**Kick-off: 48 V DC rectifier power shelf**

Telecom operators need a rack shelf of plug-in rectifiers that turns mains into 48 V DC for their equipment and standby batteries, with a controller for voltage and alarms. We plan 2,000 shelves a year.

**Power.** The equipment draws 100 A, also with any one rectifier failed. Battery recharge raises the total to 140 A. The batteries need 42 to 56 V. The building gives two single-phase feeds of 230 V, sagging to 180 V, each 30 A on a NEMA L6-30 outlet. Load cables are up to 20 mm thick and end in two-hole lugs, 1/4 in on 15.9 mm centres.

**Rack.** EIA-310, 19 in, 3U, fixed at the two front posts only: holes 465.1 mm apart, opening 450 mm. Half a U (22 mm) stays free above and below. Cords aside, keep within 400 mm behind the posts and 25 mm in front.

**Mass.** At most 23 kg complete. One person racks it, lifting no more than 10 kg at a time.

**Air.** Dry indoor room; the air may warm by 25 K at full load.

**Service.** A technician swaps a rectifier live from the front, with one hand and no tool, while the others run. Hand force stays under 40 N and any release under 15 N at the finger. Where to take hold must stand out at a glance. The controller is also changed from the front.

**Safety.** A 12 mm test finger must reach no mains part with the rectifiers out or the DC connections uncovered. A 150 N tug on a mains cord must not reach its terminals.

**Making.** We are a sheet-metal shop with an assembly line. Converter and controller electronics are bought as sealed units in outlines we specify. Our edge-finishing drum takes nothing longer than 300 mm, and our baths can't rinse out closed seams.

The designer's answer:

**How many rectifiers two 30 A feeds allow**

The brief asks for 140 A in all and 100 A with one unit lost. Three 50 A units would do that, but one feed would then supply two of them. With losses of about 14 %, that is 2 x 50 A x 56 V x 1.14 / 180 V = 35 A, too much for a 30 A outlet. Two 100 A units fail too, at 35 A each.

Four 40 A units give 160 A, and 120 A with one out. Each takes 2,240 W plus at most 322 W of loss, so a feed with two carries 5,124 W / 180 V = 28.5 A. Units under 35 A would only add bays and connectors. Feed 1 supplies bays 1 and 3, feed 2 bays 2 and 4.

**Five upright bays, cooled from below**

Inside a body 443 mm wide there are 440 mm, which is five bays at 88 mm: four rectifiers and the controller. The rectifier cases are 86 mm wide.

Air from front to rear is the usual choice, but the board that joins the units stands across their backs, and the mains and DC boxes cover most of the rear wall. I send the air upwards. A deck at 22.5 mm leaves a 20 mm passage beneath. The units reach 110 mm, and a roof over them leaves nearly 17 mm for the warm air under the top, at 130 mm.

Four units lose 1,288 W. I design for a 20 K rise, which needs 1,288 / (1.2 x 1,005 x 20) = 53 l/s. The front grille alone has 18 windows of 20.4 x 11 mm, or 4,040 mm2. The air would pass at 13 m/s, whose 105 Pa of velocity pressure would take nearly all of the roughly 115 Pa that two fans side by side have left at this flow. So the floor is perforated under each rectifier. Grille and floor together give about 5,900 mm2 a bay, and 2.3 m/s. Closed ribs part the intakes, so a running unit draws little warm air back through an idle bay; a gap of 11 mm stays open between ribs and grille. The air leaves by 27,900 mm2 of mesh in the top and by windows at the rear and sides.

**Getting 60 N of connector past a 40 N hand**

The blind-mate connector needs 60 N, so a plain push is out. A jacking screw would need a tool, or many turns of a knob. I make the whole front of each rectifier a lever: a steel door hinged at the top, with a fork that straddles a bar at the roof's front edge. Opening it 30 degrees moves the unit 5.2 mm, more than the 4.5 mm over which the contacts engage.

At full opening the fork presses with about 69 N, 17 mm from the pivot. The hand pulls about 80 mm from it, so it needs some 15 N before friction. A raised lance in the deck stops the unit, and the plug stays 0.5 mm off its socket, so the board takes no blow. Earth makes first and a short enable contact last.

A rocking button carries the hook that holds the door to the deck. Its spring gives 4 to 7 N over the stroke. A second spring behind the door has a moment of about 650 N mm, against at most 7 N x 71 mm = 497 from a finger pressing level with the button's spring, so the door comes ajar while the button is still pressed.

The door wears a grey bezel above, a grey finger lip below and a chromed handle between them. The fingers hook behind the lip, and the bright piece just above it marks the place.

**Carrying 160 A to the lugs**

An outer plane of 3 oz copper is 0.105 mm thick. Over the board's 80 mm height, 160 A would mean 19 A/mm2. I therefore bolt two tinned copper bars of 20 x 3 mm to the six-layer backplane. They carry 2.7 A/mm2, and 3.8 beside the first 6 mm stud hole. They pass through the rear wall to landings for the two-hole lugs.

**Keeping fingers off the mains**

A 1 mm polycarbonate shield stands before the backplane, with 0.5 mm round each finger-proof socket. On the DC side, a film flap shuts the wall's openings round the bars, and a film liner on the bars covers the mains pins of the two bays there. The cords enter a separate steel box through bought grips. Each earth has its own stud.

**Sheets that are plated before they are joined**

Closed seams would trap the bath, so each steel piece is nickel plated alone; chassis and boxes are then laser stitch welded in a jig. The shell is 1.5 mm steel because its ears carry the shelf; most inner sheets are 1.2 mm.

- Large sheets are turret punched, sent out as flat blanks to have their edges brushed, and then bent. Holes and webs stay at least as wide as the sheet is thick.
- Box sheets are laser cut.
- Doors and ribs, at 8,000 a year, earn a progressive die, and dividers a blanking die.
- Plastic fronts are moulded with 1.8 mm walls and 1 degree of draft. The handle is die-cast zinc.
- Films are cut on steel-rule dies, and springs are coiled from stainless wire.

Rectifiers, controller, connectors, terminals, grips, cords and fasteners are bought.

**Building the rear wall on the bench**

Nuts and studs are pressed in first. The deck with its dividers, the ribs, roof and shell are welded up on the base, and the boxes to the rear wall. With that wall on the bench, both its sides are open for bars, films, backplane and shield. It then goes into the chassis on six screws. Cords, covers and controller follow. The shelf is racked empty, hung on a first screw in a keyhole, and the rectifiers slide in last.

**Check against the brief**

- Output: met, 160 A at 42 to 56 V, and 120 A with one unit out. Losing a whole feed leaves only 80 A.
- Feeds: not shown yet. The sum gives 28.5 A of 30 A at 180 V, but poorer efficiency at low mains may bring it to about 29 A. The rectifiers' maker must guarantee their draw at 180 V, or the controller must limit each to 35 A: that takes 24.9 A a feed and still gives 140 A, or 105 A with one out. The building's breaker must allow the load continuously; 30 A circuits are commonly held to 24 A, so the buyer has to confirm it. Plugs and bay connectors are rated 250 V, so higher surges of the supply aren't covered.
- Lugs and cables: met; studs at 15.9 mm, and a cable opening of about 32 x 63 mm inside its edging.
- Rack: sizes met. The body is 443 mm wide, 444 over the cable edging, and its top lies 0.4 mm inside 3U. The flap is flat and ends at 107 mm, as the openings it shuts reach only 97 mm; curled out above the shelf, it would take 19 mm of the 22 mm that is to stay free. The ears are to be load tested, as tipping pulls hard on their lowest screws.
- Depth: met, 361 mm behind the posts over the cover screws, and 21 mm in front.
- Mass: about 20 kg complete and 9 kg empty, cords aside, both estimates; to be weighed. The cords are on when the shelf is racked, and the 10 kg lift leaves them 1 kg; if they weigh more, controller and covers must go on after racking.
- Air: 20 K by calculation; to be tested.
- Swap forces: about 25 N with friction at the door. The button's spring asks 4 to 7 N of a finger level with it, plus friction at the hook; on the button's lowest 2 mm the 15 N limit is missed. The button's face must be set back there, so that a finger bears only higher up; how far has to be worked out with the hook's friction and the door's spring, as a push of 650 N mm / 75 mm = 9 N so far below the hinge already keeps the door from coming ajar. Latch, lever and live swap are to be tested.
- Visible grip: to be tested with users.
- Controller from the front: met, with one thumb screw.
- Test finger: not shown yet. Shield and films leave no way in for it, but the bay socket's mouth is 13.2 mm high and its contacts aren't drawn. Its supplier must show that they lie out of the finger's reach, or the mouth must be narrowed; then to be tested.
- Cord tug: to be tested.
- Volume: the processes suit 2,000 a year.
- Drum and baths: the bath limit is met. The drum limit isn't: shell, base, deck, roof and rear wall are too long for it. Unbrushed, their edges are sharp and can cut whoever builds or racks the shelf. Brushing is a step we don't have, so I send these blanks out for it before bending and plating, until we have a machine. That is 10,000 blanks a year, at a cost still to be quoted.

**Open point, not yet in the model that follows**

- Set-back button: no release without it.

design.py (build123d, millimetres) builds the pieces and their assembly, and ends with product, the parts list, where each made piece names the folder of its shop programs. Its other words: bodies: what moves as one, the first standing still; joins: how the copies of a body hold; joints: a tree, each at 0 in the pose drawn; after: joints that move first; holds_by: the pair that keeps a setting, or hand, or load; stops: copies that meet at the end of a range; followers: pushed along until they touch; springs: their two ends; cables: drawn only; order: each copy with the way it comes from, and how far; show: about six seconds of the product at work; comes_out: pulls right out; pushed: stays until it is moved on; yearly: how many are made in a year; spec: the ratings, loads, sizes and flows of such a product; tools: tool points with their payload. Part 1 of 2:

FILE: design.py
"""48 V rectifier shelf for a 19 in rack: four plug-in rectifiers and a controller. x runs from front to rear."""
from math import cos, radians, sin

from build123d import *


# Chassis
WIDTH, HEIGHT, DEPTH = 443, 130, 296
T_SHELL, T, T_DOOR, T_BAR, T_FLAP, T_SHIELD, T_BOARD = 1.5, 1.2, 1.5, 3, 0.5, 1, 2  # metal is bent at an inside radius of its thickness
SIDE = WIDTH / 2
INSIDE = SIDE - T_SHELL
FLAT = INSIDE - 2 * T  # where the side bends of base and deck begin
RELIEF = 1.5
BROW_Z, BROW_RETURN, EAVE_Z = 115, 6.5, 109  # lower edges of the top's front and rear flanges
EAR_X, EAR_TOP, RACK_FACE, RACK_HOLES, RACK_LIFT = 1.5, 113.5, 482.6, 465.1, 2.9  # EIA-310, 19 in; the floor lies RACK_LIFT over a U line
POST_HOLES = [44.45 * u + z - RACK_LIFT for u in range(3) for z in (6.35, 22.225, 38.1)]  # EIA-310, 3U
EAR_SLOT, EAR_SLOTS_Z = (10, 7), [POST_HOLES[k] for k in (1, 5, 6, 7)]
KEYHOLE_Z, KEYHOLE_DROP, KEYHOLE_D = POST_HOLES[4], 11, 12  # the shelf hangs on a first screw here while the others go in
WINDOW_W, WINDOW_H, WINDOW_PITCH, END_WINDOWS, SIDE_WINDOWS = 20.4, 12.5, 22.4, 19, 6
LOW_WINDOWS, HIGH_WINDOWS = (74, 8.8), (227.2, 117.7)  # middle of each row
SLITS, SLIT_Z, SLIT_W = ((8, 44), (68, 125), (151, 228), (252, 277)), 25, 2
MESH, MESH_PITCH, MESH_X, MESH_ROWS, MESH_FIELDS = 4.2, 5.8, 221, 24, ((-134, 27), (0, 12), (134, 27))
FLOOR_MESH_X, FLOOR_MESH_COLUMNS = 84, 12  # the intake under each rectifier, mostly
GRILLE_X, GRILLE_WINDOW_H, GRILLE_PITCH, GRILLE_WINDOWS, WALL_TOP = 3, 11, 24, 18, 108.5
VENT, VENT_PITCH, VENT_ROWS = (2.3, 12), 3.8, ((174, 34, 19), (164.5, 86, 13))  # y, z, count
BOND_NUT = (201.5, 94.5)
WALL_X = DEPTH - T_SHELL  # the rear panel's inner face
PANEL_SCREWS, FOOT_SCREWS = [(y, 101) for y in (-195, -72, 62)], [(273, y) for y in (-176, 0, 176)]  # inside the boxes and underneath
SUNK_D, SUNK_H = 5.6, 1.1

# Bays
BAY_PITCH, RECTIFIERS = 88, 4
BAYS = [(k - 2) * BAY_PITCH for k in range(RECTIFIERS)]
PARTITIONS = [y + BAY_PITCH / 2 for y in BAYS]
CONTROLLER_Y, LUG_X, LUG_Z, LUG_W = 2 * BAY_PITCH, -3, 13.5, 16
DECK_Z, DECK_FRONT, DECK_END = 22.5, -4, 262
PLENUM = DECK_Z - T
DUCT, DUCT_PITCH, DUCTS, DUCT_X = (50, 60), 56, 4, 128  # air openings under the rectifiers; the fanless bay's floor is shut
ROOF_Z, ROOF_FRONT, FLARE, OUTLET, OUTLET_X = 110.6, 15, 5.5, (50, 68), 150  # underside, front edge, lead-in and air openings
DIVIDER_FRONT, TENONS_X, TENON = 5, (45, 135, 225), 15
STOP_X, STOP, KEY_X, KEY_Y, KEY = 250, (30, 7), 25, 40, (10, 4)  # upright lances (width, length) in the deck
CATCH_X, CATCH = -1.5, (4.5, 12)  # latch seat in the deck's lip
RIB_X, RIB_L, RIB_W = 137, 244, 10

# Rectifier and its door
UNIT_FRONT, UNIT_END, UNIT_HALF, UNIT_TOP, UNIT_BELLY, FOOT_HALF = -1.3, 266, 43, 110, 26.5, 37
UNIT_MESH = (127, UNIT_TOP, 1, 6, 7.2, 35, ((0, 11),))  # the air outlet in its top, mostly
DOOR_X, DOOR_HALF, DOOR_FOOT, DOOR_CHEEK, DOOR_TOP, DOOR_SWING = -6, 42, 29, 44, 110.5, 30
DOOR_BACK = DOOR_X + T_DOOR
DOOR_PLAY, TAIL, TAIL_ROOT, TAIL_R = 0.25, 26, 16, 2.5
PIVOT_X, PIVOT_Z, PIVOT_D = 1, 103, 4
CAM_Y, CAM_BAR, CAM_SLOT, CAM_PLAY = DOOR_HALF - T_DOOR / 2, 4, (12, 5), 0.3  # the door's fork straddles a bar of the roof's front edge
FORK_H, EJECT = 18.3, 5.2  # the fork's tips above the pivot, and how far the open door has levered the rectifier out
FRONT_HALF, WALL, DRAFT = 43.5, 1.8, 1
BEZEL_FACE = ((-17.8, 73), (-15.5, DOOR_TOP))
HANDLE_FACE = ((-17.2, 40.3), (-17.2, 43), (-14.4, 47), (-14.4, 59), (-17.6, 72.7))  # lip, slope and hollow
APRON_FACE, APRON_BACK = ((-15.5, 21), (-17, 40)), -11
BEZEL_SCREWS, HANDLE_SCREWS, APRON_SCREWS = ((-28, 88), (28, 88)), ((-28, 66), (28, 66)), ((-34, 34), (-14, 34), (6, 34))
DOOR_SCREWS = (*BEZEL_SCREWS, *HANDLE_SCREWS, *APRON_SCREWS)
LAMPS_Y, LAMP_Z, LAMP_D = (19, 27, 35), 78, 3
BUTTON_Y, BUTTON_W, BUTTON_Z = 27, 24, (25.5, 36)
PIN_X, PIN_Z, PIN_D, PIN_L, LATCH_SWING = -10.5, 24.2, 2.5, 28, 22
TONGUE_Z, BARB_Z, BARB_PLAY, HOOK_W = 21, 23.2, 1, 9
SPRING_Z, SPRING_SEAT, SPRING_D, SPRING_WIRE, SPRING_FREE, COLLAR_D = 32, -14.3, 5.2, 0.5, 13, 2.4
OPENER_SEAT, OPENER_D, OPENER_WIRE, OPENER_FREE = 10, 8.5, 1.1, 25.5  # the door's spring, round the head of a bezel screw
PLATE_X, SNAPS_Z, SNAP_W, SNAP_X, BARB = -12, (36, 96), 10, 3, 0.8
SNAP_WINDOW, SHUT_OFF = 2, 3  # the window over each barb, and the lean at which the mould's blade shuts on its core
DISPLAY, LAN, ALARMS, KEYS = (0, 80, 56, 18), (-24, 50, 16, 14), (14, 50, 40, 10), [(y, 64, 10, 5) for y in (-16, 0, 16)]  # y, z, width, height

# Backplane, its connectors and the busbars
BOARD_X, BOARD_Y, BOARD_Z, BOARD_H = 280, (-212, 166), 63, 80
BOARD_BACK = BOARD_X + T_BOARD
STANDOFFS = [(y, BOARD_Z + s * 35) for y in (-182, *BAYS[1:], 130) for s in (-1, 1)]
SPACER, SHIELD_W, SHIELD_Z = 8, 436, (20, 109)
TONGUE, GUIDE_PIN_Y, HEADER_Y, MATE_PLAY, PIN_PLAY = (40, 12), 24, 152, 0.6, 0.15
SOCKET, HEADER, WIPE = (56, 18), (16, 14), 4.5  # faces of the two kinds of connector, and how far the contacts engage
EARTH_Y, LINE_Y, NEUTRAL_Y, SIGNAL_Y, OUTPUT_Y = -17, -9, -1, 7.5, 16  # pin columns of a bay connector
MAINS_PINS_Z, OUTPUT_PINS, PIN_HOLE = (-4, 0, 4), [(OUTPUT_Y + y, z) for y in (-2, 2) for z in (2.5, 6.5)], 1.6
FEEDS_Y, BLOCK, POLE, BLOCK_PINS_Z, BLOCK_HOLE = (-44, 44), (32, 19), 7.2, (-3.5, 3.5), 2.4
BARS_Z, BAR_W, BAR_BOLTS = (BOARD_Z - 21, BOARD_Z + 21), 20, (-105, -39, 27, 93)
BAR_STEP, BAR_END, POST_Y, POST_H = -126, -191, -182, 20
LUG_STUDS = (-138, -138 - 15.9)  # two-hole lugs, 1/4 in on 5/8 in centres
LANDING = DEPTH + POST_H
BAR_WINDOW, BAR_SLOT, LINER_Y = (-172, -102), (6.2, 4.3), (-205, -62)

# Rear boxes
DC_X, DC_Y, DC_Z = 353, -90, (22, 109)
DC_SCREWS = ((-209, 40), (-209, 91))
DC_HOOK, DC_HOOK_W, RETAINER_D = 5.5, 10, 5.5  # the cover slides its hook behind the rear wall
ENTRY, ENTRY_R, ENTRY_AT = (35, 66), 10, (325, 63)
FLAP_Y, FLAP_Z = (-207, -99), (24, 107)
AC_X, AC_Y, AC_Z, AC_STEP = 349, (-88, 124), (23, 107), (80, 43)
AC_SCREWS = ((-39, 99.5), (87, 99.5), (-39, 50.5), (87, 30.5))
GRIP_X, GRIPS_Z, GRIP_THREAD, CORD_D = 323, (43, 85), 26.7, 14  # 3/4 in conduit holes
EARTH_STUDS = ((92, 52), (92, 82))
PLUGS = ((400, 210, 27), (460, 210, 27))  # the cords are drawn short
BLADES_R, PLUG_FACE = 12.5, 70  # NEMA L6-30P
CLINCH = {3: 4.2, 4: 5.4, 5: 6.4}  # holes for clinch nuts


def prism(axis, outline, lo, hi):
    """An outline in the two other axes, drawn along x, y or z from lo to hi."""
    plane = {"x": Plane.YZ.offset(lo), "y": Plane.XZ.offset(-hi), "z": Plane.XY.offset(lo)}[axis]
    return Solid.extrude(plane * outline, plane.z_dir * (hi - lo))


def strip(axis, corners, lo, hi, t=T):
    """Bent sheet: one face runs through the corners, and the metal lies on its left."""
    points = [Vector(c) for c in corners]
    lefts = [(b - a).normalized().rotate(Axis.Z, 90) for a, b in zip(points, points[1:])]
    others = [p + t * s for p, s in zip(points, (lefts[0], *((a + b) / (1 + a.dot(b)) for a, b in zip(lefts, lefts[1:])), lefts[-1]))]
    with BuildSketch() as section:
        Polygon(*points, *others[::-1], align=None)
        for p, q, a, b in zip(points[1:], others[1:], lefts, lefts[1:]):
            for corner, radius in zip((p, q) if a.cross(b).Z > 0 else (q, p), (2 * t, t)):
                fillet(section.vertices().sort_by_distance(corner)[0], radius)
    return prism(axis, section.face(), lo, hi)


def tab(axis, corners, lo, hi):
    """A flange that ends inside an edge, with a relief at each end."""
    with BuildSketch(mode=Mode.PRIVATE) as notch:
        with Locations(corners[1]):
            Rectangle(5.5 * T, 5.5 * T)
    add(prism(axis, notch.face(), lo - RELIEF, hi + RELIEF), mode=Mode.SUBTRACT)
    add(strip(axis, corners, lo, hi))


def slab(x0, x1, y0, y1, z0, z1, mode=Mode.ADD):
    with Locations(((x0 + x1) / 2, (y0 + y1) / 2, (z0 + z1) / 2)):
        Box(abs(x1 - x0), abs(y1 - y0), abs(z1 - z0), mode=mode)


def rods(x, places, d, length, mode=Mode.ADD, end_d=None):
    """Round pins or holes along x, at places (y, z)."""
    with Locations(*[Location((x + length / 2, y, z), (0, 90, 0)) for y, z in places]):
        Cone(d / 2, end_d / 2, length, mode=mode) if end_d else Cylinder(d / 2, length, mode=mode)


def perforate(x, z, t, size, pitch, rows, fields):
    """Fields (y, columns) of square holes about x, in a sheet whose top lies at z."""
    holes = [Wire.make_rect(size, size, Plane(at.position + (0, y, 0))) for y, columns in fields for at in GridLocations(pitch, pitch, rows, columns).local_locations]
    (x0, x1), y0, y1 = (x - rows * pitch / 2, x + rows * pitch / 2), fields[0][0] - fields[0][1] * pitch / 2, fields[-1][0] + fields[-1][1] * pitch / 2
    slab(x0, x1, y0, y1, z - t, z, Mode.SUBTRACT)
    add(Pos(x, 0, z - t) * Solid.extrude(Face(Wire.make_rect(x1 - x0, y1 - y0, Plane((0, (y0 + y1) / 2, 0))), holes), (0, 0, t)))


def guide_plate(z, x, opening, bays):
    """What deck and roof share, in a sheet whose underside lies at z: air openings about x, and slots for the dividers' tenons."""
    with Locations(*[(x, y, z + T / 2) for y in bays]), GridLocations(DUCT_PITCH, 0, DUCTS, 1):
        Box(*opening, T, mode=Mode.SUBTRACT)
    with Locations(*[(x, y, z + T / 2) for x in TENONS_X for y in PARTITIONS]):
        Box(TENON + 0.3, T + 0.2, T, mode=Mode.SUBTRACT)


def make_shell():
    """Top, sides and rack ears in one blank."""
    t = T_SHELL
    wrap = INSIDE - 0.2
    with BuildPart() as shell:
        add(strip("x", [(SIDE, 0), (SIDE, HEIGHT), (-SIDE, HEIGHT), (-SIDE, 0)], EAR_X + 2 * t, DEPTH - 2 * t, t))
        add(strip("y", [(DEPTH, EAVE_Z), (DEPTH, HEIGHT), (0, HEIGHT), (0, BROW_Z), (BROW_RETURN, BROW_Z)], 2 * t - wrap, wrap - 2 * t, t))
        add(strip("z", [(12, wrap), (0, wrap), (0, -wrap), (12, -wrap)], BROW_Z + 2 * t, HEIGHT - 3 * t, t))
        add(strip("z", [(DEPTH - 25, -wrap), (DEPTH, -wrap), (DEPTH, wrap), (DEPTH - 25, wrap)], EAVE_Z, HEIGHT - 5, t))
        add(strip("z", [(EAR_X, RACK_FACE / 2), (EAR_X, INSIDE), (20, INSIDE)], 0, EAR_TOP, t))
        add(strip("z", [(20, -INSIDE), (EAR_X, -INSIDE), (EAR_X, -RACK_FACE / 2)], 0, EAR_TOP, t))
        for s in (-1, 1):
            slab(DEPTH - 2 * t, DEPTH, s * INSIDE, s * SIDE, 0, HEIGHT - 2 * t)
            slab(EAR_X + 2 * t, BROW_RETURN + 1, s * (SIDE - 2 * t), s * SIDE, HEIGHT - 2 * t, HEIGHT, Mode.SUBTRACT)  # corner relief
        with BuildSketch(Plane.XZ.offset(INSIDE), Plane.XZ.offset(-SIDE)):
            with Locations(LOW_WINDOWS, HIGH_WINDOWS), GridLocations(WINDOW_PITCH, 0, SIDE_WINDOWS, 1):
                Rectangle(WINDOW_W, WINDOW_H)
            for x0, x1 in SLITS:
                with Locations(((x0 + x1) / 2, SLIT_Z)):
                    Rectangle(x1 - x0, SLIT_W)
            with Locations((x1 - SLIT_W / 2, SLIT_Z + 1)):
                Rectangle(SLIT_W, 2 * SLIT_W)
            with Locations((DEPTH - 2.8, 59), (DEPTH - 2.8, 95)):
                Circle(1)
        extrude(amount=t, mode=Mode.SUBTRACT)
        with BuildSketch(Plane.YZ.offset(DEPTH - t)):
            with Locations((0, HIGH_WINDOWS[1])), GridLocations(WINDOW_PITCH, 0, END_WINDOWS, 1):
                Rectangle(WINDOW_W, WINDOW_H)
        with BuildSketch(Plane.YZ.offset(EAR_X)):
            with GridLocations(RACK_HOLES, 0, 2, 1):
                with Locations(*[(0, z) for z in EAR_SLOTS_Z]):
                    SlotOverall(*EAR_SLOT)
                with Locations((0, KEYHOLE_Z - KEYHOLE_DROP / 2)):
                    SlotCenterToCenter(KEYHOLE_DROP, EAR_SLOT[1], rotation=90)
                with Locations((0, KEYHOLE_Z - KEYHOLE_DROP)):
                    Circle(KEYHOLE_D / 2)
        extrude(amount=t, mode=Mode.SUBTRACT)
        perforate(MESH_X, HEIGHT, t, MESH, MESH_PITCH, MESH_ROWS, MESH_FIELDS)
    return shell.part


def make_base():
    """Intake grille and perforated floor."""
    front = [(GRILLE_X + 11, PLENUM), (GRILLE_X, PLENUM), (GRILLE_X, 0)]
    with BuildPart() as base:
        add(strip("y", [*front, (DECK_END, 0)], -FLAT, FLAT))
        add(strip("y", [*front, (142, 0)], 0.1 - INSIDE, INSIDE - 0.1))
        add(strip("x", [(-INSIDE, 15), (-INSIDE, 0), (INSIDE, 0), (INSIDE, 15)], 145, 255))  # weld flanges
        with BuildSketch(Plane.YZ.offset(GRILLE_X)):
            with Locations((0, PLENUM / 2)), GridLocations(GRILLE_PITCH, 0, GRILLE_WINDOWS, 1):
                Rectangle(WINDOW_W, GRILLE_WINDOW_H)
        extrude(amount=T, mode=Mode.SUBTRACT)
        perforate(FLOOR_MESH_X, T, T, MESH, MESH_PITCH, MESH_ROWS, [(y, FLOOR_MESH_COLUMNS) for y in BAYS])
    return base.part


def make_rear_panel():
    """The rear wall and the end of the floor. Boxes, busbars and backplane are built onto it on the bench."""
    t = T_SHELL
    with BuildPart() as panel:
        add(strip("y", [(DECK_END + 0.5, 0), (DEPTH, 0), (DEPTH, WALL_TOP)], 2 * t - INSIDE, INSIDE - 2 * t, t))
        add(strip("z", [(DEPTH - 24, 0.2 - INSIDE), (DEPTH, 0.2 - INSIDE), (DEPTH, INSIDE - 0.2), (DEPTH - 24, INSIDE - 0.2)], 5, WALL_TOP - 5, t))
        with BuildSketch(Plane.YZ.offset(WALL_X)):
            for y, z, count in VENT_ROWS:
                with Locations((y, z)), GridLocations(VENT_PITCH, 0, count, 1):
                    Rectangle(*VENT)
            with Locations(*[(sum(BAR_WINDOW) / 2, z) for z in BARS_Z]):
                Rectangle(BAR_WINDOW[1] - BAR_WINDOW[0], BAR_W + 6)
            with Locations(*[(y, BOARD_Z) for y in FEEDS_Y]):
                Rectangle(BLOCK[0] + 1.6, BLOCK[1] + 1.6)
            with Locations((DC_Y + 0.5, BOARD_Z)):
                Rectangle(DC_HOOK + 2, DC_HOOK_W + 1, align=(Align.MAX, Align.CENTER))
            for places, d in ((STANDOFFS, CLINCH[3]), ([BOND_NUT], CLINCH[5]), (EARTH_STUDS, 6), ([*[(POST_Y, z) for z in BARS_Z], *PANEL_SCREWS], 4)):
                with Locations(*places):
                    Circle(d / 2)
        extrude(amount=t, mode=Mode.SUBTRACT)
        with Locations(*[Location((x, y, 0), (180, 0, 0)) for x, y in FOOT_SCREWS]):
            CounterSinkHole(SUNK_D / 2 - SUNK_H, SUNK_D / 2, t, 90)
    return panel.part


# Lances: root, heading, (width, length). The stops take the rectifiers' push; the keys shut each kind of unit out of the other's bay.
LANCES = [*[((STOP_X + T / 2, y), 90, STOP) for y in BAYS], *[((KEY_X, y + KEY_Y), 180, KEY) for y in BAYS], ((KEY_X, CONTROLLER_Y), 180, KEY)]


def make_deck():
    """The floor of the five bays, over the intake passage; the rear panel is screwed under its foot."""
    with BuildPart() as deck:
        add(strip("y", [(DECK_END + 18, T_SHELL + T), (DECK_END, T_SHELL + T), (DECK_END, DECK_Z), (DECK_FRONT, DECK_Z)], -FLAT, FLAT))
        for x0, x1 in ((16, 53), (87, 137)):  # weld flanges
            add(strip("x", [(INSIDE, 15.3), (INSIDE, DECK_Z), (-INSIDE, DECK_Z), (-INSIDE, 15.3)], x0, x1))
        for x0, x1 in ((DECK_FRONT, 13), (56, 84), (140, 255)):
            slab(x0, x1, 0.1 - INSIDE, INSIDE - 0.1, PLENUM, DECK_Z)
        tab("y", [(10, DECK_Z), (LUG_X, DECK_Z), (LUG_X, LUG_Z - 7)], CONTROLLER_Y - LUG_W / 2, CONTROLLER_Y + LUG_W / 2)
        rods(LUG_X, [(CONTROLLER_Y, LUG_Z)], CLINCH[3], T, Mode.SUBTRACT)
        guide_plate(PLENUM, DUCT_X, DUCT, BAYS)
        with Locations(*[(CATCH_X + CATCH[0] / 2, y + BUTTON_Y, PLENUM + T / 2) for y in BAYS]):
            Box(*CATCH, T, mode=Mode.SUBTRACT)
        with Locations(*[(x, y, T_SHELL + T / 2) for x, y in FOOT_SCREWS]):
            Cylinder(CLINCH[3] / 2, T, mode=Mode.SUBTRACT)
        for root, turn, (width, length) in LANCES:
            with Locations(Location((*root, PLENUM), (0, 0, turn))):
                Box(width, length, T, align=(Align.CENTER, Align.MIN, Align.MIN), mode=Mode.SUBTRACT)
                Box(width, T, length + T / 2, align=(Align.CENTER, Align.CENTER, Align.MIN))
    return deck.part


def make_rib():
    """Carries the deck between two bays and parts their intakes, so that no rectifier draws warm air back through an idle bay."""
    with BuildPart() as rib:
        add(strip("x", [(RIB_W, PLENUM), (0, PLENUM), (0, 2 * T), (T - RIB_W, 2 * T)], -RIB_L / 2, RIB_L / 2))
    return rib.part


def make_divider():
    """The side guide between two bays, tenoned into deck and roof."""
    with BuildPart() as divider:
        with BuildSketch(Plane.XZ):
            with Locations(((DIVIDER_FRONT + UNIT_END) / 2, (DECK_Z + ROOF_Z) / 2)):
                RectangleRounded(UNIT_END - DIVIDER_FRONT, ROOF_Z - DECK_Z, 2)
            with Locations(*[(x, (DECK_Z + ROOF_Z) / 2) for x in TENONS_X]):
                Rectangle(TENON, ROOF_Z - DECK_Z + 2 * T)
        extrude(amount=T / 2, both=True)
    return divider.part


def make_roof():
    """The top guide of the five bays, flared at each mouth. Its rear end shuts in the backplane and takes the rear panel's screws."""
    top, half, bays = ROOF_Z + T, INSIDE - 3.5, (*BAYS, CONTROLLER_Y)
    with BuildPart() as roof:
        add(strip("y", [(WALL_X, top - 9), (WALL_X, top), (ROOF_FRONT, top)], -half, half))
        add(strip("x", [(-INSIDE, top + 8), (-INSIDE, ROOF_Z), (INSIDE, ROOF_Z), (INSIDE, top + 8)], 40, 150))
        for y in bays:
            add(strip("y", [(ROOF_FRONT + 5, top), (ROOF_FRONT - 1, top), (ROOF_FRONT - 1 - FLARE, top + FLARE)], y - OUTLET[1] / 2, y + OUTLET[1] / 2))
        for y, z in PANEL_SCREWS:
            slab(WALL_X - T, WALL_X, y - 8, y + 8, z - 6, top - 9)
        rods(WALL_X - T, PANEL_SCREWS, CLINCH[3], T, Mode.SUBTRACT)
        guide_plate(ROOF_Z, OUTLET_X, OUTLET, bays)
        with Locations(*[(ROOF_FRONT + CAM_BAR + CAM_SLOT[0] / 2, y + CAM_Y, ROOF_Z + T / 2) for y in BAYS]):
            Box(*CAM_SLOT, T, mode=Mode.SUBTRACT)
    return roof.part


def make_ac_hood():
    """Top, cord wall and low floor of the AC box."""
    (y0, y1), (z0, z1) = AC_Y, AC_Z
    with BuildPart() as hood:
        add(strip("x", [(AC_STEP[0], z0), (y1, z0), (y1, z1), (y0, z1)], DEPTH, AC_X))
        tab("y", [(GRIP_X, z1), (DEPTH, z1), (DEPTH, z1 - 12)], -62, 52)  # weld feet
        tab("y", [(DEPTH, z0 + 12), (DEPTH, z0), (GRIP_X, z0)], AC_STEP[0] + 6, 106)
        tab("z", [(GRIP_X, y1), (DEPTH, y1), (DEPTH, y1 - 10)], z0 + 6, z1 - 6)  # this foot takes the pull of the cords
        for y, _ in AC_SCREWS[:2]:
            tab("y", [(AC_X, z1 - 14), (AC_X, z1), (GRIP_X, z1)], y - 10, y + 10)
        tab("y", [(GRIP_X, z0), (AC_X, z0), (AC_X, z0 + 14)], AC_STEP[0], AC_STEP[0] + 16)
        rods(AC_X - T, AC_SCREWS, CLINCH[3], T, Mode.SUBTRACT)
        with BuildSketch(Plane.XZ.offset(-y1)):
            with Locations(*[(GRIP_X, z) for z in GRIPS_Z]):
                Circle(GRIP_THREAD / 2 + 0.5)
        extrude(amount=T, mode=Mode.SUBTRACT)
    return hood.part

def make_ac_floor():
    """End wall, high floor and step of the AC box, with the small tab under its edge."""
    step_y, z = AC_STEP
    y = AC_SCREWS[2][0]
    with BuildPart() as floor:
        add(strip("x", [(AC_Y[0], AC_Z[1] - T), (AC_Y[0], z), (step_y - T, z), (step_y - T, AC_Z[0])], DEPTH, AC_X))
        tab("y", [(DEPTH, z + 9), (DEPTH, z), (GRIP_X, z)], AC_Y[0] + 8, 70)  # weld foot
        tab("y", [(GRIP_X, z), (AC_X, z), (AC_X, z + 14)], y - 10, y + 10)
        tab("y", [(GRIP_X, z), (AC_X - T, z), (AC_X - T, z - 7)], 50, 60)
        rods(AC_X - T, AC_SCREWS[2:3], CLINCH[3], T, Mode.SUBTRACT)
    return floor.part


def make_ac_cover():
    (y0, y1), (z0, z1), (step_y, step_z) = AC_Y, AC_Z, AC_STEP
    with BuildPart() as cover:
        with BuildSketch(Plane.YZ.offset(AC_X)) as plate:
            Polygon((y0, step_z), (step_y - 5, step_z), (step_y - 5, z0), (y1, z0), (y1, z1), (y0, z1), align=None)
            fillet(plate.vertices(), 3)
            with Locations(*AC_SCREWS):  # keyholes: the cover comes off without taking the screws out
                with Locations((-2, 0)):
                    SlotCenterToCenter(4, 3.4, mode=Mode.SUBTRACT)
                with Locations((-6.5, 0)):
                    Circle(3.7, mode=Mode.SUBTRACT)
        extrude(amount=T_SHELL)  # stiff enough to be tumbled
    return cover.part


def make_dc_entry():
    """The DC box's outer wall, through which the load cables leave."""
    x = DC_X - T
    with BuildPart() as entry:
        add(strip("z", [(DEPTH, FLAP_Y[0] - 0.5), (DEPTH, -SIDE), (x, -SIDE), (x, 20 - SIDE)], DC_Z[0] + 1.5, DC_Z[1] - 1.5))
        rods(x - T, DC_SCREWS, CLINCH[3], T, Mode.SUBTRACT)
        with BuildSketch(Plane.XZ.offset(SIDE - T)):
            with Locations(ENTRY_AT):
                RectangleRounded(*ENTRY, ENTRY_R)
        extrude(amount=T, mode=Mode.SUBTRACT)
    return entry.part


def make_dc_cover():
    z0, z1 = DC_Z
    with BuildPart() as cover:
        add(strip("y", [(DEPTH + 0.8, z0), (DC_X, z0), (DC_X, z1), (DEPTH + 0.8, z1)], -SIDE, DC_Y - 2 * T))
        add(strip("z", [(DC_X, DC_Y - 20), (DC_X, DC_Y), (DEPTH + 0.2, DC_Y)], z0 + 2 * T, z1 - 2 * T))
        toe = WALL_X - 0.5
        add(strip("z", [(DEPTH + 5, DC_Y), (toe, DC_Y), (toe, DC_Y + DC_HOOK)], BOARD_Z - DC_HOOK_W / 2, BOARD_Z + DC_HOOK_W / 2))
        rods(DC_X - T, DC_SCREWS, RETAINER_D, T, Mode.SUBTRACT)
    return cover.part


def make_flap():
    """Insulating film: it shuts the busbars' windows behind the DC landings and ends under the cover's top."""
    with BuildPart() as flap:
        slab(DEPTH, DEPTH + T_FLAP, *FLAP_Y, *FLAP_Z)
        for y, width in ((BAR_STEP + T_BAR / 2, T_BAR + 1), (POST_Y, 15)):  # it slides down over the bars and their insulators
            slab(DEPTH, DEPTH + T_FLAP, y - width / 2, y + width / 2, FLAP_Z[0], BARS_Z[1] + BAR_W / 2 + 0.5, Mode.SUBTRACT)
        rods(DEPTH, PANEL_SCREWS[:1], 7, T_FLAP, Mode.SUBTRACT)
    return flap.part


def make_liner():
    """Insulating film on the busbars' backs, between the mains pins of the first two bays and the DC box."""
    with BuildPart() as liner:
        with BuildSketch(Plane.YZ.offset(BOARD_BACK + T_BAR)):
            with Locations((sum(LINER_Y) / 2, BOARD_Z)):
                RectangleRounded(LINER_Y[1] - LINER_Y[0], BARS_Z[1] - BARS_Z[0] + BAR_W, 2)
            with Locations(*[(BAR_STEP - 0.5, z) for z in BARS_Z]):
                Rectangle(BAR_BOLTS[0] + 5 - BAR_STEP, BAR_W + 1, align=(Align.MIN, Align.CENTER), mode=Mode.SUBTRACT)
        extrude(amount=T_FLAP)
    return liner.part


def make_shield():
    """An insulating wall before the whole backplane: an empty bay shows only its own finger-proof connector."""
    with BuildPart() as shield:
        with BuildSketch(Plane.YZ.offset(BOARD_X - SPACER)):
            with Locations((0, sum(SHIELD_Z) / 2)):
                RectangleRounded(SHIELD_W, SHIELD_Z[1] - SHIELD_Z[0], 2)
            for places, (width, height) in ((BAYS, SOCKET), ([HEADER_Y], HEADER)):
                with Locations(*[(y, BOARD_Z) for y in places]):
                    Rectangle(width + 1, height + 1, mode=Mode.SUBTRACT)
            with Locations(*STANDOFFS):
                Circle(1.8, mode=Mode.SUBTRACT)
        extrude(amount=-T_SHIELD)
    return shield.part


def make_busbar():
    """60 mm2 of copper from the backplane to a landing for a two-hole lug."""
    with BuildPart() as bar:
        add(strip("z", [(BOARD_BACK, BAR_BOLTS[-1] + 10), (BOARD_BACK, BAR_STEP), (LANDING, BAR_STEP), (LANDING, BAR_END)], -BAR_W / 2, BAR_W / 2, T_BAR))
        ends = bar.edges().filter_by(Axis.X).group_by(Axis.Y)
        fillet(ends[0] + ends[-1], 3)
        rods(BOARD_BACK, [(y, 0) for y in BAR_BOLTS], CLINCH[4], T_BAR, Mode.SUBTRACT)
        rods(LANDING, [(y, 0) for y in LUG_STUDS], 6, T_BAR, Mode.SUBTRACT)
        rods(LANDING, [(POST_Y, 0)], 4.5, T_BAR, Mode.SUBTRACT)
        rods(LANDING + T_BAR - 2.25, [(POST_Y, 0)], 4.5, 2.25, Mode.SUBTRACT, 9)  # countersunk: the lug's barrel lies over this screw
    return bar.part


def make_backplane():
    """The bare board, parts side up: its x is the shelf's -y, and its y the height above the connectors' line."""
    with BuildPart() as board:
        with BuildSketch():
            with Locations((-sum(BOARD_Y) / 2, 0)):
                Rectangle(BOARD_Y[1] - BOARD_Y[0], BOARD_H)
            with Locations(*[(-y, z - BOARD_Z) for y, z in STANDOFFS]):
                Circle(1.6, mode=Mode.SUBTRACT)
            with Locations(*[(-y, z - BOARD_Z) for y in BAR_BOLTS for z in BARS_Z]):  # slots take up the scatter of the bars' bends
                SlotOverall(*BAR_SLOT, mode=Mode.SUBTRACT)
            pins = [*[(y, z) for y in (EARTH_Y, LINE_Y, NEUTRAL_Y) for z in MAINS_PINS_Z], *[(y, s * z) for y, z in OUTPUT_PINS for s in (-1, 1)]]
            with Locations(*[(-bay - y, z) for bay in BAYS for y, z in pins]):
                Circle(PIN_HOLE / 2, mode=Mode.SUBTRACT)
            with Locations(*[(-y + s * POLE, z) for y in FEEDS_Y for s in (-1, 1) for z in BLOCK_PINS_Z]):
                Circle(BLOCK_HOLE / 2, mode=Mode.SUBTRACT)
        extrude(amount=T_BOARD)
    return board.part


def make_door():
    """The steel frame behind a rectifier's front; it swings out on two screws, levers the rectifier in and out, and is the pull handle."""
    t, top = T_DOOR, PIVOT_Z + 4
    web, a = DOOR_HALF - 2 * t, radians(DOOR_SWING)
    shoulder = PIVOT_X + (ROOF_FRONT + EJECT - PIVOT_X) * cos(a) - (ROOF_Z + T - PIVOT_Z) * sin(a)
    toe, tip = ROOF_FRONT + CAM_BAR + CAM_PLAY, PIVOT_Z + FORK_H
    y0, y1 = BUTTON_Y - BUTTON_W / 2 - 0.4 - t, BUTTON_Y + BUTTON_W / 2 + 0.4 + t
    with BuildPart() as door:
        add(strip("z", [(PIVOT_X + 4, DOOR_HALF), (DOOR_X, DOOR_HALF), (DOOR_X, -DOOR_HALF), (PIVOT_X + 4, -DOOR_HALF)], DOOR_CHEEK, top, t))
        add(strip("z", [(PIN_X - 3, y0), (DOOR_BACK, y0), (DOOR_BACK, y1), (PIN_X - 3, y1)], TONGUE_Z, 2 * PIN_Z - TONGUE_Z, t))  # latch lugs
        ends = door.edges().filter_by(Axis.Y).group_by(Axis.X)
        fillet(ends[0] + ends[-1].group_by(Axis.Z)[0], 2.5)
        add(strip("z", [(UNIT_FRONT - 0.4, DOOR_HALF), (DOOR_X, DOOR_HALF), (DOOR_X, -DOOR_HALF), (UNIT_FRONT - 0.4, -DOOR_HALF)], DOOR_FOOT, DOOR_CHEEK + 3, t))
        with BuildSketch(Plane.XZ.offset(DOOR_HALF - t), Plane.XZ.offset(-DOOR_HALF)):  # tails that stop the open door on the case's ledges
            Polygon((PIVOT_X, top), (PIVOT_X, top - TAIL_ROOT), (PIVOT_X + TAIL, top - 2 * TAIL_R), (PIVOT_X + TAIL, top), align=None)
            with Locations((PIVOT_X + TAIL, top - TAIL_R)):
                Circle(TAIL_R)
        extrude(amount=t)
        with BuildSketch(Plane.XZ.offset(-DOOR_HALF)) as fork:  # the shoulder pushes the rectifier out and the toe draws it home
            Polygon((PIVOT_X + 3, top), (PIVOT_X + TAIL, top), (toe + 2.5, tip), (toe, tip), (toe, top + 1), (shoulder, top + 1), (shoulder, tip), (shoulder - 2.5, tip), align=None)
            fillet(fork.vertices().group_by(Axis.Y)[1], 1)
        extrude(amount=t)
        with BuildSketch(Plane.YZ.offset(DOOR_X)) as face:
            Polygon((-web, DOOR_TOP), (-web, DOOR_FOOT), (y0 + 2 * t, DOOR_FOOT), (y0 + 2 * t, TONGUE_Z), (y1 - 2 * t, TONGUE_Z), (y1 - 2 * t, DOOR_FOOT),
                    (web, DOOR_FOOT), (web, DOOR_TOP), align=None)
            fillet(face.vertices().group_by(Axis.Y)[1].sort_by(Axis.X)[1:3], 1)
            with Locations((0, DOOR_TOP)), GridLocations(64, 0, 2, 1):
                Rectangle(4, 3)
        extrude(amount=t)
        rods(DOOR_X, DOOR_SCREWS, 3.2, t, Mode.SUBTRACT)
        rods(DOOR_X, [(y, LAMP_Z) for y in LAMPS_Y], LAMP_D, t, Mode.SUBTRACT)
        rods(DOOR_X - 1, [(BUTTON_Y, SPRING_Z)], COLLAR_D + t, 1)  # a drawn collar seats the spring
        rods(DOOR_X - 1, [(BUTTON_Y, SPRING_Z)], COLLAR_D, t + 1, Mode.SUBTRACT)
        with BuildSketch(Plane.XZ):
            with Locations((PIVOT_X, PIVOT_Z)):
                Circle(PIVOT_D / 2 + 0.1)
            with Locations((PIN_X, PIN_Z)):
                Circle(PIN_D / 2 + 0.1)
        extrude(amount=DOOR_HALF, both=True, mode=Mode.SUBTRACT)
    return door.part


def front_block(face, back, inset=0, open_below=False):
    """The drafted block of a front piece; with an inset, the room inside it."""
    z0, z1 = face[0][1] + inset - 5 * open_below, face[-1][1] - inset
    line = [(x + inset, z) for x, z in face]
    with BuildPart() as block:
        with BuildSketch(Plane.YZ.offset(back)):
            with Locations((0, (z0 + z1) / 2)):
                RectangleRounded(2 * (FRONT_HALF - inset), z1 - z0, 0.8)
        extrude(amount=-15, taper=DRAFT)
        with BuildSketch(Plane.XZ) as side:
            with BuildLine():
                Polyline(line[-1], (back, line[-1][1]), (back, line[0][1]), *line[:3])
                if line[2:]:
                    ThreePointArc(*line[2:])
            make_face()
            if line[2:]:
                fillet(side.vertices().sort_by(Axis.Y)[2:4], 1.5)
        extrude(amount=FRONT_HALF + 1, both=True, mode=Mode.INTERSECT)
        front = [edge for f in block.faces() if f.normal_at().X < -0.5 for edge in f.edges()]
        fillet([edge for edge in front if front.count(edge) == 1], 0.5)
    return block.part


def screw_bosses(face, places, pilot=2.4):
    """Cored bosses from the face back to the door, for 2.9 thread-forming screws; pilot is the hole's mouth."""
    with BuildPart() as bosses:
        rods(DOOR_X - 13, places, 6.3, 13, end_d=5.8)
        rods(DOOR_X - 13, places, pilot - 0.5, 13, Mode.SUBTRACT, pilot)
        add(front_block(face, DOOR_X, WALL / 2), mode=Mode.INTERSECT)
    return bosses.part


def make_bezel():
    with BuildPart() as bezel:
        add(front_block(BEZEL_FACE, DOOR_X))
        add(front_block(BEZEL_FACE, DOOR_X, WALL), mode=Mode.SUBTRACT)
        add(screw_bosses(BEZEL_FACE, BEZEL_SCREWS))
        rods(-20, [(y, LAMP_Z) for y in LAMPS_Y], LAMP_D, 6, Mode.SUBTRACT)
    return bezel.part


def make_handle():
    with BuildPart() as handle:
        add(front_block(HANDLE_FACE, DOOR_X))
        add(front_block(HANDLE_FACE, DOOR_X, WALL), mode=Mode.SUBTRACT)
        add(screw_bosses(HANDLE_FACE, HANDLE_SCREWS, 2.75))  # zinc takes a wider hole than plastic
    return handle.part


def make_apron():
    """The finger lip under the handle, open below, with the button's window."""
    with BuildPart() as apron:
        add(front_block(APRON_FACE, APRON_BACK))
        add(front_block(APRON_FACE, APRON_BACK, WALL, True), mode=Mode.SUBTRACT)
        add(screw_bosses(APRON_FACE, APRON_SCREWS))
        slab(-20, APRON_BACK, BUTTON_Y - BUTTON_W / 2 - 0.5, BUTTON_Y + BUTTON_W / 2 + 0.5, BUTTON_Z[0] - 0.6, BUTTON_Z[1] + 1.4, Mode.SUBTRACT)
    return apron.part


def make_latch():
    """Button and hook in one rocker: the hook reaches under the deck's lip and rises into its seat."""
    (z0, z1), a = BUTTON_Z, radians(LATCH_SWING)
    heel = PIN_X + (DOOR_X - PIN_X - 4.5 * sin(a)) / cos(a), PIN_Z + 4.5  # meets the door when the button is right in
    barb = CATCH_X + BARB_PLAY
    with BuildPart() as latch:
        with BuildSketch(Plane.XZ):
            Polygon((-15.9, z0), (PIN_X, z0 - 0.4), (PIN_X, z0 + 1.8), (SPRING_SEAT, z0 + 2), (SPRING_SEAT, z1), (-16.7, z1), align=None)
        extrude(amount=BUTTON_W / 2, both=True, taper=DRAFT / 2)
        with BuildSketch(Plane.XZ):
            with Locations((PIN_X, PIN_Z)):
                Circle(2.9)
        extrude(amount=BUTTON_W / 2, both=True, taper=DRAFT / 2)
        with BuildSketch(Plane.XZ):  # hook
            Polygon((PIN_X - 1.5, PIN_Z - 2), (PIN_X + 1, TONGUE_Z - 2.5), (barb + 2.7, TONGUE_Z - 2.5), (barb + 2.7, TONGUE_Z - 1), (barb + 0.4, BARB_Z),
                    (barb, BARB_Z), (barb, TONGUE_Z), (PIN_X + 3, TONGUE_Z), (heel[0], heel[1] - 1.5), heel, (heel[0] - 1.5, heel[1]), (PIN_X, PIN_Z + 2), align=None)
        extrude(amount=HOOK_W / 2, both=True, taper=DRAFT / 2)
        rods(SPRING_SEAT - 0.5, [(0, SPRING_Z)], 3.8, 3, end_d=2.8)
        with BuildSketch(Plane.XZ):  # the pin's knurl bites into the waist of this hole
            with Locations((PIN_X, PIN_Z)):
                Circle((PIN_D - 0.05) / 2)
        extrude(amount=BUTTON_W / 2, both=True, taper=-DRAFT / 2, mode=Mode.SUBTRACT)
    return latch.part


def make_spring(d=SPRING_D, wire=SPRING_WIRE, length=DOOR_X - SPRING_SEAT):
    """The latch's compression coil, as the tube that it fills when fitted."""
    with BuildPart() as spring:
        with BuildSketch():
            Circle(d / 2)
            Circle(d / 2 - wire, mode=Mode.SUBTRACT)
        extrude(amount=length)
    return spring.part


def make_door_spring():
    """Throws the door ajar against the finger on its button, and holds it open once the rectifier is out."""
    return make_spring(OPENER_D, OPENER_WIRE, OPENER_SEAT - DOOR_BACK)


def make_light_pipe():
    """AC good, DC good and alarm: three rods on a bar, shut in between bezel and door."""
    lamps = [(y, LAMP_Z) for y in LAMPS_Y]
    with BuildPart() as pipe:
        slab(DOOR_X - 2, DOOR_X, LAMPS_Y[0] - 2.5, LAMPS_Y[-1] + 2.5, LAMP_Z - 2.5, LAMP_Z + 2.5)
        rods(-15.3, lamps, 3.7, DOOR_X + 13.3, end_d=4)
        rods(-17.5, lamps, LAMP_D - 0.4, 2.2, end_d=LAMP_D - 0.3)
    return pipe.part


PLATE_FACE = ((PLATE_X, APRON_FACE[0][1]), (PLATE_X, DOOR_TOP))


def make_faceplate():
    """The controller's front, on two snap arms, with windows for its display, keys and ports."""
    root, tip = PLATE_X + WALL, SNAP_X + 3
    with BuildPart() as plate:
        for z, s in zip(SNAPS_Z, (-1, 1)):
            with BuildSketch(Plane.XZ):
                Polygon(*[(x, z + s * h) for x, h in ((root, 0.12), (root, -1.6), (tip, -1.3), (tip, -0.4), (SNAP_X + 0.6, BARB), (SNAP_X, BARB), (SNAP_X, 0))], align=None)
            extrude(amount=SNAP_W / 2, both=True)
        with BuildSketch(Plane.YZ.offset(root)):  # the arms narrow toward their barbs, like the blades that form these
            Rectangle(SNAP_W, 2 * HEIGHT)
        extrude(amount=tip - root, taper=SHUT_OFF, mode=Mode.INTERSECT)
        add(front_block(PLATE_FACE, DOOR_BACK) - front_block(PLATE_FACE, DOOR_BACK, WALL))
        for z, s in zip(SNAPS_Z, (-1, 1)):  # the windows through which the barbs are moulded
            slab(PLATE_X, root, -SNAP_W / 2, SNAP_W / 2, z + s * 0.12, z + s * SNAP_WINDOW, Mode.SUBTRACT)
        with BuildSketch(Plane.YZ.offset(PLATE_X)):
            for y, z, width, height in (DISPLAY, LAN, ALARMS, *KEYS):
                with Locations((y, z)):
                    RectangleRounded(width + 1, height + 1, 0.8)
        extrude(amount=WALL, mode=Mode.SUBTRACT)
    return plate.part


def plug_in_case(front):
    """The outline that rectifier and controller share: a vented case whose rear edges are bevelled to find the bay."""
    with BuildPart() as case:
        slab(front, UNIT_END, -UNIT_HALF, UNIT_HALF, DECK_Z, UNIT_TOP)
        chamfer(case.faces().sort_by(Axis.X)[-1].edges(), 4)
        slab(front, 4, -UNIT_HALF, UNIT_HALF, DECK_Z, UNIT_BELLY, Mode.SUBTRACT)
        slab(1.5, UNIT_END - 6, -39.2, 39.2, UNIT_TOP - 8, UNIT_TOP - 1, Mode.SUBTRACT)
        slab(12, STOP_X - 4, -32, 32, UNIT_BELLY + 1, UNIT_TOP - 1, Mode.SUBTRACT)
    return case.part


def make_rectifier():
    """Bought as a sealed unit, with fans, fuses and converter inside."""
    recess, a = DOOR_HALF - T_DOOR - DOOR_PLAY, radians(DOOR_SWING)
    ledge = PIVOT_Z - TAIL * sin(a) + (4 - TAIL_R) * cos(a) - TAIL_R
    with BuildPart() as unit:  # its inside is drawn as one empty air way
        add(plug_in_case(UNIT_FRONT))
        with Locations((DUCT_X, 0, DECK_Z)), GridLocations(DUCT_PITCH, 0, DUCTS, 1):
            Box(*DUCT, 12, mode=Mode.SUBTRACT)
        slab(STOP_X, UNIT_END, -STOP[0] / 2 - 2, STOP[0] / 2 + 2, DECK_Z, DECK_Z + STOP[1], Mode.SUBTRACT)  # meets the deck's stop
        rods(UNIT_FRONT, BEZEL_SCREWS[:1], 2 * OPENER_D, OPENER_SEAT - UNIT_FRONT, Mode.SUBTRACT, OPENER_D + 1.5)  # the door spring's seat
        slab(UNIT_FRONT, 8, 4 - UNIT_HALF, UNIT_HALF - 4, UNIT_BELLY, 41, Mode.SUBTRACT)  # room for the fingers
        slab(UNIT_FRONT, UNIT_FRONT + 2, -UNIT_HALF, UNIT_HALF, UNIT_TOP - 2, UNIT_TOP, Mode.SUBTRACT)  # clears the open door's top
        slab(DOOR_BACK, UNIT_FRONT, -20, 20, 46, 50)  # the shut door bears here
        rods(UNIT_FRONT - 2.6, [(y, LAMP_Z) for y in LAMPS_Y], LAMP_D, 2.6)  # lamps behind the light pipe
        for s in (-1, 1):
            slab(UNIT_FRONT, UNIT_END, s * FOOT_HALF, s * UNIT_HALF, DECK_Z, UNIT_BELLY, Mode.SUBTRACT)  # passes the bay's key
            slab(UNIT_FRONT, 8, s * recess, s * UNIT_HALF, DOOR_CHEEK - 1, UNIT_TOP, Mode.SUBTRACT)
            slab(UNIT_FRONT, PIVOT_X + TAIL + 4, s * recess, s * UNIT_HALF, ledge, UNIT_TOP, Mode.SUBTRACT)
        with Locations(Location((PIVOT_X, 0, PIVOT_Z), (90, 0, 0))):
            Cylinder(3.5, 2 * recess)
            Cylinder(1.5, 2 * UNIT_HALF, mode=Mode.SUBTRACT)
        perforate(*UNIT_MESH)
    return unit.part


def make_unit_plug():
    """The rectifier's blind-mate plug. It floats in the case, and its guide pins centre it 2 before the contacts meet."""
    pins = [(s * GUIDE_PIN_Y, 0) for s in (-1, 1)]
    with BuildPart() as plug:
        slab(-1, WIPE, -TONGUE[0] / 2, TONGUE[0] / 2, -TONGUE[1] / 2, TONGUE[1] / 2)
        chamfer(plug.edges().group_by(Axis.X)[-1], 1)
        slab(-2, -0.5, -SOCKET[0] / 2, SOCKET[0] / 2, -SOCKET[1] / 2, SOCKET[1] / 2)  # stays 0.5 off the socket: the deck's stop takes the blow
        rods(-1, pins, 4, 8.5)
        rods(7.5, pins, 4, 3, end_d=1)
    return plug.part

def make_receptacle():
    """A bay's blind-mate socket, with a funnel for each guide pin. Earth makes first, and the short enable contact last."""
    pins, (w, h) = [(s * GUIDE_PIN_Y, 0) for s in (-1, 1)], (size / 2 + MATE_PLAY for size in TONGUE)
    with BuildPart() as socket:  # its contacts aren't drawn
        slab(0, BOARD_X - UNIT_END - 2, -SOCKET[0] / 2, SOCKET[0] / 2, -SOCKET[1] / 2, SOCKET[1] / 2)
        slab(0, WIPE + 1, -w, w, -h, h, Mode.SUBTRACT)
        rods(0, pins, 4 + 2 * PIN_PLAY, 11.5, Mode.SUBTRACT)
        rods(0, pins, 6.4, 1, Mode.SUBTRACT, 4 + 2 * PIN_PLAY)
    return socket.part

def make_controller():
    """Bought as a sealed unit; it sets the rectifiers' voltage and gathers their alarms."""
    with BuildPart() as unit:
        slab(UNIT_END, UNIT_END + 9, HEADER_Y - CONTROLLER_Y - 6, HEADER_Y - CONTROLLER_Y + 6, BOARD_Z - 5, BOARD_Z + 5)
        chamfer(unit.edges().group_by(Axis.X)[-1], 1)
        add(plug_in_case(DOOR_BACK))
        slab(DOOR_BACK, UNIT_END, -2.5, 2.5, DECK_Z, UNIT_BELLY, Mode.SUBTRACT)  # passes its own bay's key
        slab(DOOR_BACK, LUG_X, -LUG_W / 2, LUG_W / 2, LUG_Z - 7, UNIT_BELLY)
        rods(DOOR_BACK, [(0, LUG_Z)], 3.6, LUG_X - DOOR_BACK, Mode.SUBTRACT)
        slab(SNAP_X - 0.2, 13, -12, 12, SNAPS_Z[0] - 4, SNAPS_Z[1] + 4, Mode.SUBTRACT)
        for z, s in zip(SNAPS_Z, (-1, 1)):
            slab(DOOR_BACK, SNAP_X, -SNAP_W / 2, SNAP_W / 2, z + s * 0.1, z - s * 2.6, Mode.SUBTRACT)
        with BuildSketch(Plane.YZ.offset(DOOR_BACK)):
            for y, z, width, height in (DISPLAY, LAN, ALARMS, *KEYS):
                with Locations((y, z)):
                    Rectangle(width, height)
        extrude(amount=PLATE_X - DOOR_BACK)
        with BuildSketch(Plane.YZ.offset(PLATE_X)):
            with Locations(LAN[:2]):  # RJ45 jack
                for width, height, z in ((11.9, 6.8, 1.5), (6.3, 3.2, -1.9), (4.06, 6, -1.9)):
                    with Locations((0, z)):
                        Rectangle(width, height)
            with Locations(ALARMS[:2]), GridLocations(3.81, 0, 10, 1):  # terminals: two alarm relays, remote sense and a battery probe
                Rectangle(2.5, 3)
        extrude(amount=12, mode=Mode.SUBTRACT)
        perforate(*UNIT_MESH)
    return unit.part


def make_header():
    """The controller's socket."""
    with BuildPart() as header:
        slab(1, BOARD_X - UNIT_END, -HEADER[0] / 2, HEADER[0] / 2, -HEADER[1] / 2, HEADER[1] / 2)
        slab(1, 10, -6 - MATE_PLAY, 6 + MATE_PLAY, -5 - MATE_PLAY, 5 + MATE_PLAY, Mode.SUBTRACT)
        for s in (-1, 1):  # sprung contacts on the plug's two flats
            slab(4, 8, -4, 4, s * 5, s * 6)
    return header.part


def make_terminal_block():
    """Line and neutral of one feed, with #8-32 screws between barriers."""
    with BuildPart() as block:
        slab(0, 36, -BLOCK[0] / 2, BLOCK[0] / 2, -BLOCK[1] / 2, BLOCK[1] / 2)
        for y in (-POLE, POLE):
            slab(26, 36, y - 6.35, y + 6.35, -BLOCK[1] / 2, BLOCK[1] / 2, Mode.SUBTRACT)
        rods(26, [(-POLE, 0), (POLE, 0)], 8, 4)
    return block.part


def turned(*profile):
    """A round part about z, from its radii and heights."""
    with BuildPart() as part:
        with BuildSketch(Plane.XZ):
            Polygon(*profile, align=None)
        revolve(axis=Axis.Z)
    return part.part


def screw(d, length, head_d, head_h, shoulder=(0, 0)):
    """A plain screw with a cross recess; with a shoulder or captive washer (diameter, length) under the head."""
    r, step = max(shoulder[0], d) / 2, shoulder[1]
    with BuildPart() as part:
        Cylinder(head_d / 2, head_h, align=(Align.CENTER, Align.CENTER, Align.MIN))
        chamfer(part.edges().sort_by(Axis.Z)[-1], head_h / 5 if head_h < 4 else 0.6)
        Cylinder(d / 2, length, align=(Align.CENTER, Align.CENTER, Align.MAX))
        if step:
            Cylinder(r, step, align=(Align.CENTER, Align.CENTER, Align.MAX))
        with Locations((0, 0, head_h)), PolarLocations(0, 2, angular_range=180):
            Box(d, 0.8, 2, mode=Mode.SUBTRACT)
    return part.part


def hexagon(flats, z0, z1, bore):
    with BuildPart() as part:
        with BuildSketch(Plane.XY.offset(z0)):
            RegularPolygon(flats / 2, 6, major_radius=False)
            Circle(bore / 2, mode=Mode.SUBTRACT)
        extrude(amount=z1 - z0)
    return part.part


def make_cord_grip():
    r, bore = GRIP_THREAD / 2, CORD_D / 2
    with BuildPart() as grip:
        add(turned((bore, -12), (r, -12), (r, 0), (16.5, 0), (16.5, 2), (r, 2), (r, 8), (14.5, 8), (14.5, 34), (15.5, 34), (13, 38), (9, 40), (bore, 40)))
        add(hexagon(33, 2, 8, CORD_D))
        add(hexagon(33, 15, 34, CORD_D))
    return grip.part


def make_lock_nut():
    """A steel conduit lock nut, driven round by its notches."""
    with BuildPart() as nut:
        add(turned((GRIP_THREAD / 2, -T), (17.5, -T), (17.5, -T - 4), (GRIP_THREAD / 2, -T - 4)))
        with PolarLocations(17.5, 6):
            Box(4, 6, 12, mode=Mode.SUBTRACT)
    return nut.part


def make_edging():
    """Grommet strip round the DC cable opening."""
    with BuildPart() as edging:
        with BuildSketch():
            RectangleRounded(ENTRY[0] + 8, ENTRY[1] + 8, ENTRY_R + 4)
            RectangleRounded(ENTRY[0] - 3, ENTRY[1] - 3, ENTRY_R - 1.5, mode=Mode.SUBTRACT)
        extrude(amount=T / 2 + 1.2, both=True)
        fillet(edging.edges().filter_by(Plane.XY), 0.8)
        with BuildSketch():
            Rectangle(2 * ENTRY[0], 2 * ENTRY[1])
            RectangleRounded(*ENTRY, ENTRY_R, mode=Mode.SUBTRACT)
        extrude(amount=T / 2, both=True, mode=Mode.SUBTRACT)
    return edging.part


def make_ring_lug():
    with BuildPart() as lug:
        Cylinder(6, 1, align=(Align.CENTER, Align.CENTER, Align.MIN))
        slab(-2.5, 2.5, -10, 0, 0, 1)
        slab(-2.5, 2.5, -17, -9, 0, 4.5)
        Cylinder(3.2, 3, mode=Mode.SUBTRACT)
    return lug.part


def make_plug_blade(earth=False):
    """A curved blade of a NEMA L6-30P plug, with its locking notch and hole; the earth blade is wider and longer, and has an inward key."""
    arc, tip = (55, PLUG_FACE + 24) if earth else (45, PLUG_FACE + 21)
    with BuildPart() as blade:
        for z, turn in ((PLUG_FACE, arc - 10), (tip - 9, arc)):
            with BuildSketch(Plane.XZ):
                with Locations((BLADES_R, z)):
                    Rectangle(1.6, tip - z, align=(Align.CENTER, Align.MIN))
            revolve(axis=Axis.Z, revolution_arc=turn)
        if earth:
            slab(BLADES_R - 4.5, BLADES_R, 0, 1.6, PLUG_FACE, tip)
        with Locations(Rot(0, 0, arc / 2) * rear(BLADES_R, 0, tip - 6)):
            Cylinder(1.5, 4, mode=Mode.SUBTRACT)
    return blade.part


def make_plug_shell():
    """The plug's ribbed grip."""
    with BuildPart() as shell:
        add(turned((21, 13), (27, 13), (27, 18), (24, 21), (24, 60), (21, 60)))
        with Locations((0, 0, 40)), PolarLocations(24, 36):
            Box(1, 1.6, 34, mode=Mode.SUBTRACT)
        slab(-5, 5, 24, 27, 13, 16, Mode.SUBTRACT)
    return shell.part


def rear(x, y, z):
    """The place of a part whose axis points to the rear."""
    return Location((x, y, z), (0, 90, 0))


def fore(x, y, z):
    """The place of a part whose axis points to the front."""
    return Location((x, y, z), (0, -90, 0))


def names(piece, numbers):
    return [f"{piece}-{n}" for n in (range(1, numbers + 1) if isinstance(numbers, int) else numbers)]


if __name__ == "__main__":
    bays = [Pos(0, y, 0) for y in BAYS]
    bolts = [(y, z) for z in BARS_Z for y in BAR_BOLTS]
    lug_studs = [(y, z) for z in BARS_Z for y in LUG_STUDS]
    grips = [Location((GRIP_X, AC_Y[1], z), (-90, 0, 0)) for z in GRIPS_Z]
    plugs = [Location(at, (90, 0, 0)) for at in PLUGS]
    rib, divider, busbar, rectifier, unit_plug, receptacle, block = make_rib(), make_divider(), make_busbar(), make_rectifier(), make_unit_plug(), make_receptacle(), make_terminal_block()
    door, bezel, handle, apron, latch, spring, light_pipe = make_door(), make_bezel(), make_handle(), make_apron(), make_latch(), make_spring(), make_light_pipe()
    opener = make_door_spring()
    nut_m3, nut_m4, nut_m5 = (turned((m / 2, -0.9), (CLINCH[m] / 2, -0.9), (CLINCH[m] / 2, 0), (d / 2, 0), (d / 2, h), (m / 2, h)) for m, d, h in ((3, 6.3, 1.5), (4, 7.9, 2), (5, 8.7, 2)))
    standoff = turned((1.5, 0), (2.1, 0), (2.1, DEPTH - BOARD_BACK), (1.5, DEPTH - BOARD_BACK))
    stud_m6, stud_m4 = (turned((0, 0), (r, 0), (r, h - r / 5), (0.8 * r, h), (0, h)) for r, h in ((3, 16), (2, 8)))
    earth_stud = stud_m6 + turned((0, -1.3), (4.7, -1.3), (4.7, 0), (0, 0))
    spacer = hexagon(5, 0, SPACER, 3) + turned((0, -6), (1.5, -6), (1.5, 1.5), (0, 1.5))
    washer, lock_washer = (turned((3.2, 0), (r, 0), (r, h), (3.2, h)) for r, h in ((6, 1.6), (5.5, 0.7)))
    nut, lock_nut = hexagon(10, 0, 5.2, 6), make_lock_nut()
    post = hexagon(14, 0, POST_H, 4) + turned((0, 9), (3, 9), (3, POST_H - 9), (0, POST_H - 9))
    sems_short, sems_m3, sems_m4 = (Pos(0, 0, 1) * screw(d, length, *head, (2 * d, 1)) for d, length, head in ((3, 6, (5.6, 2.4)), (3, 8, (5.6, 2.4)), (4, 10, (8, 3.1))))
    tapping, sunk = screw(2.9, 8, 5.5, 2.4), turned((0, -10), (2, -10), (2, -2.48), (4.48, 0), (0, 0))
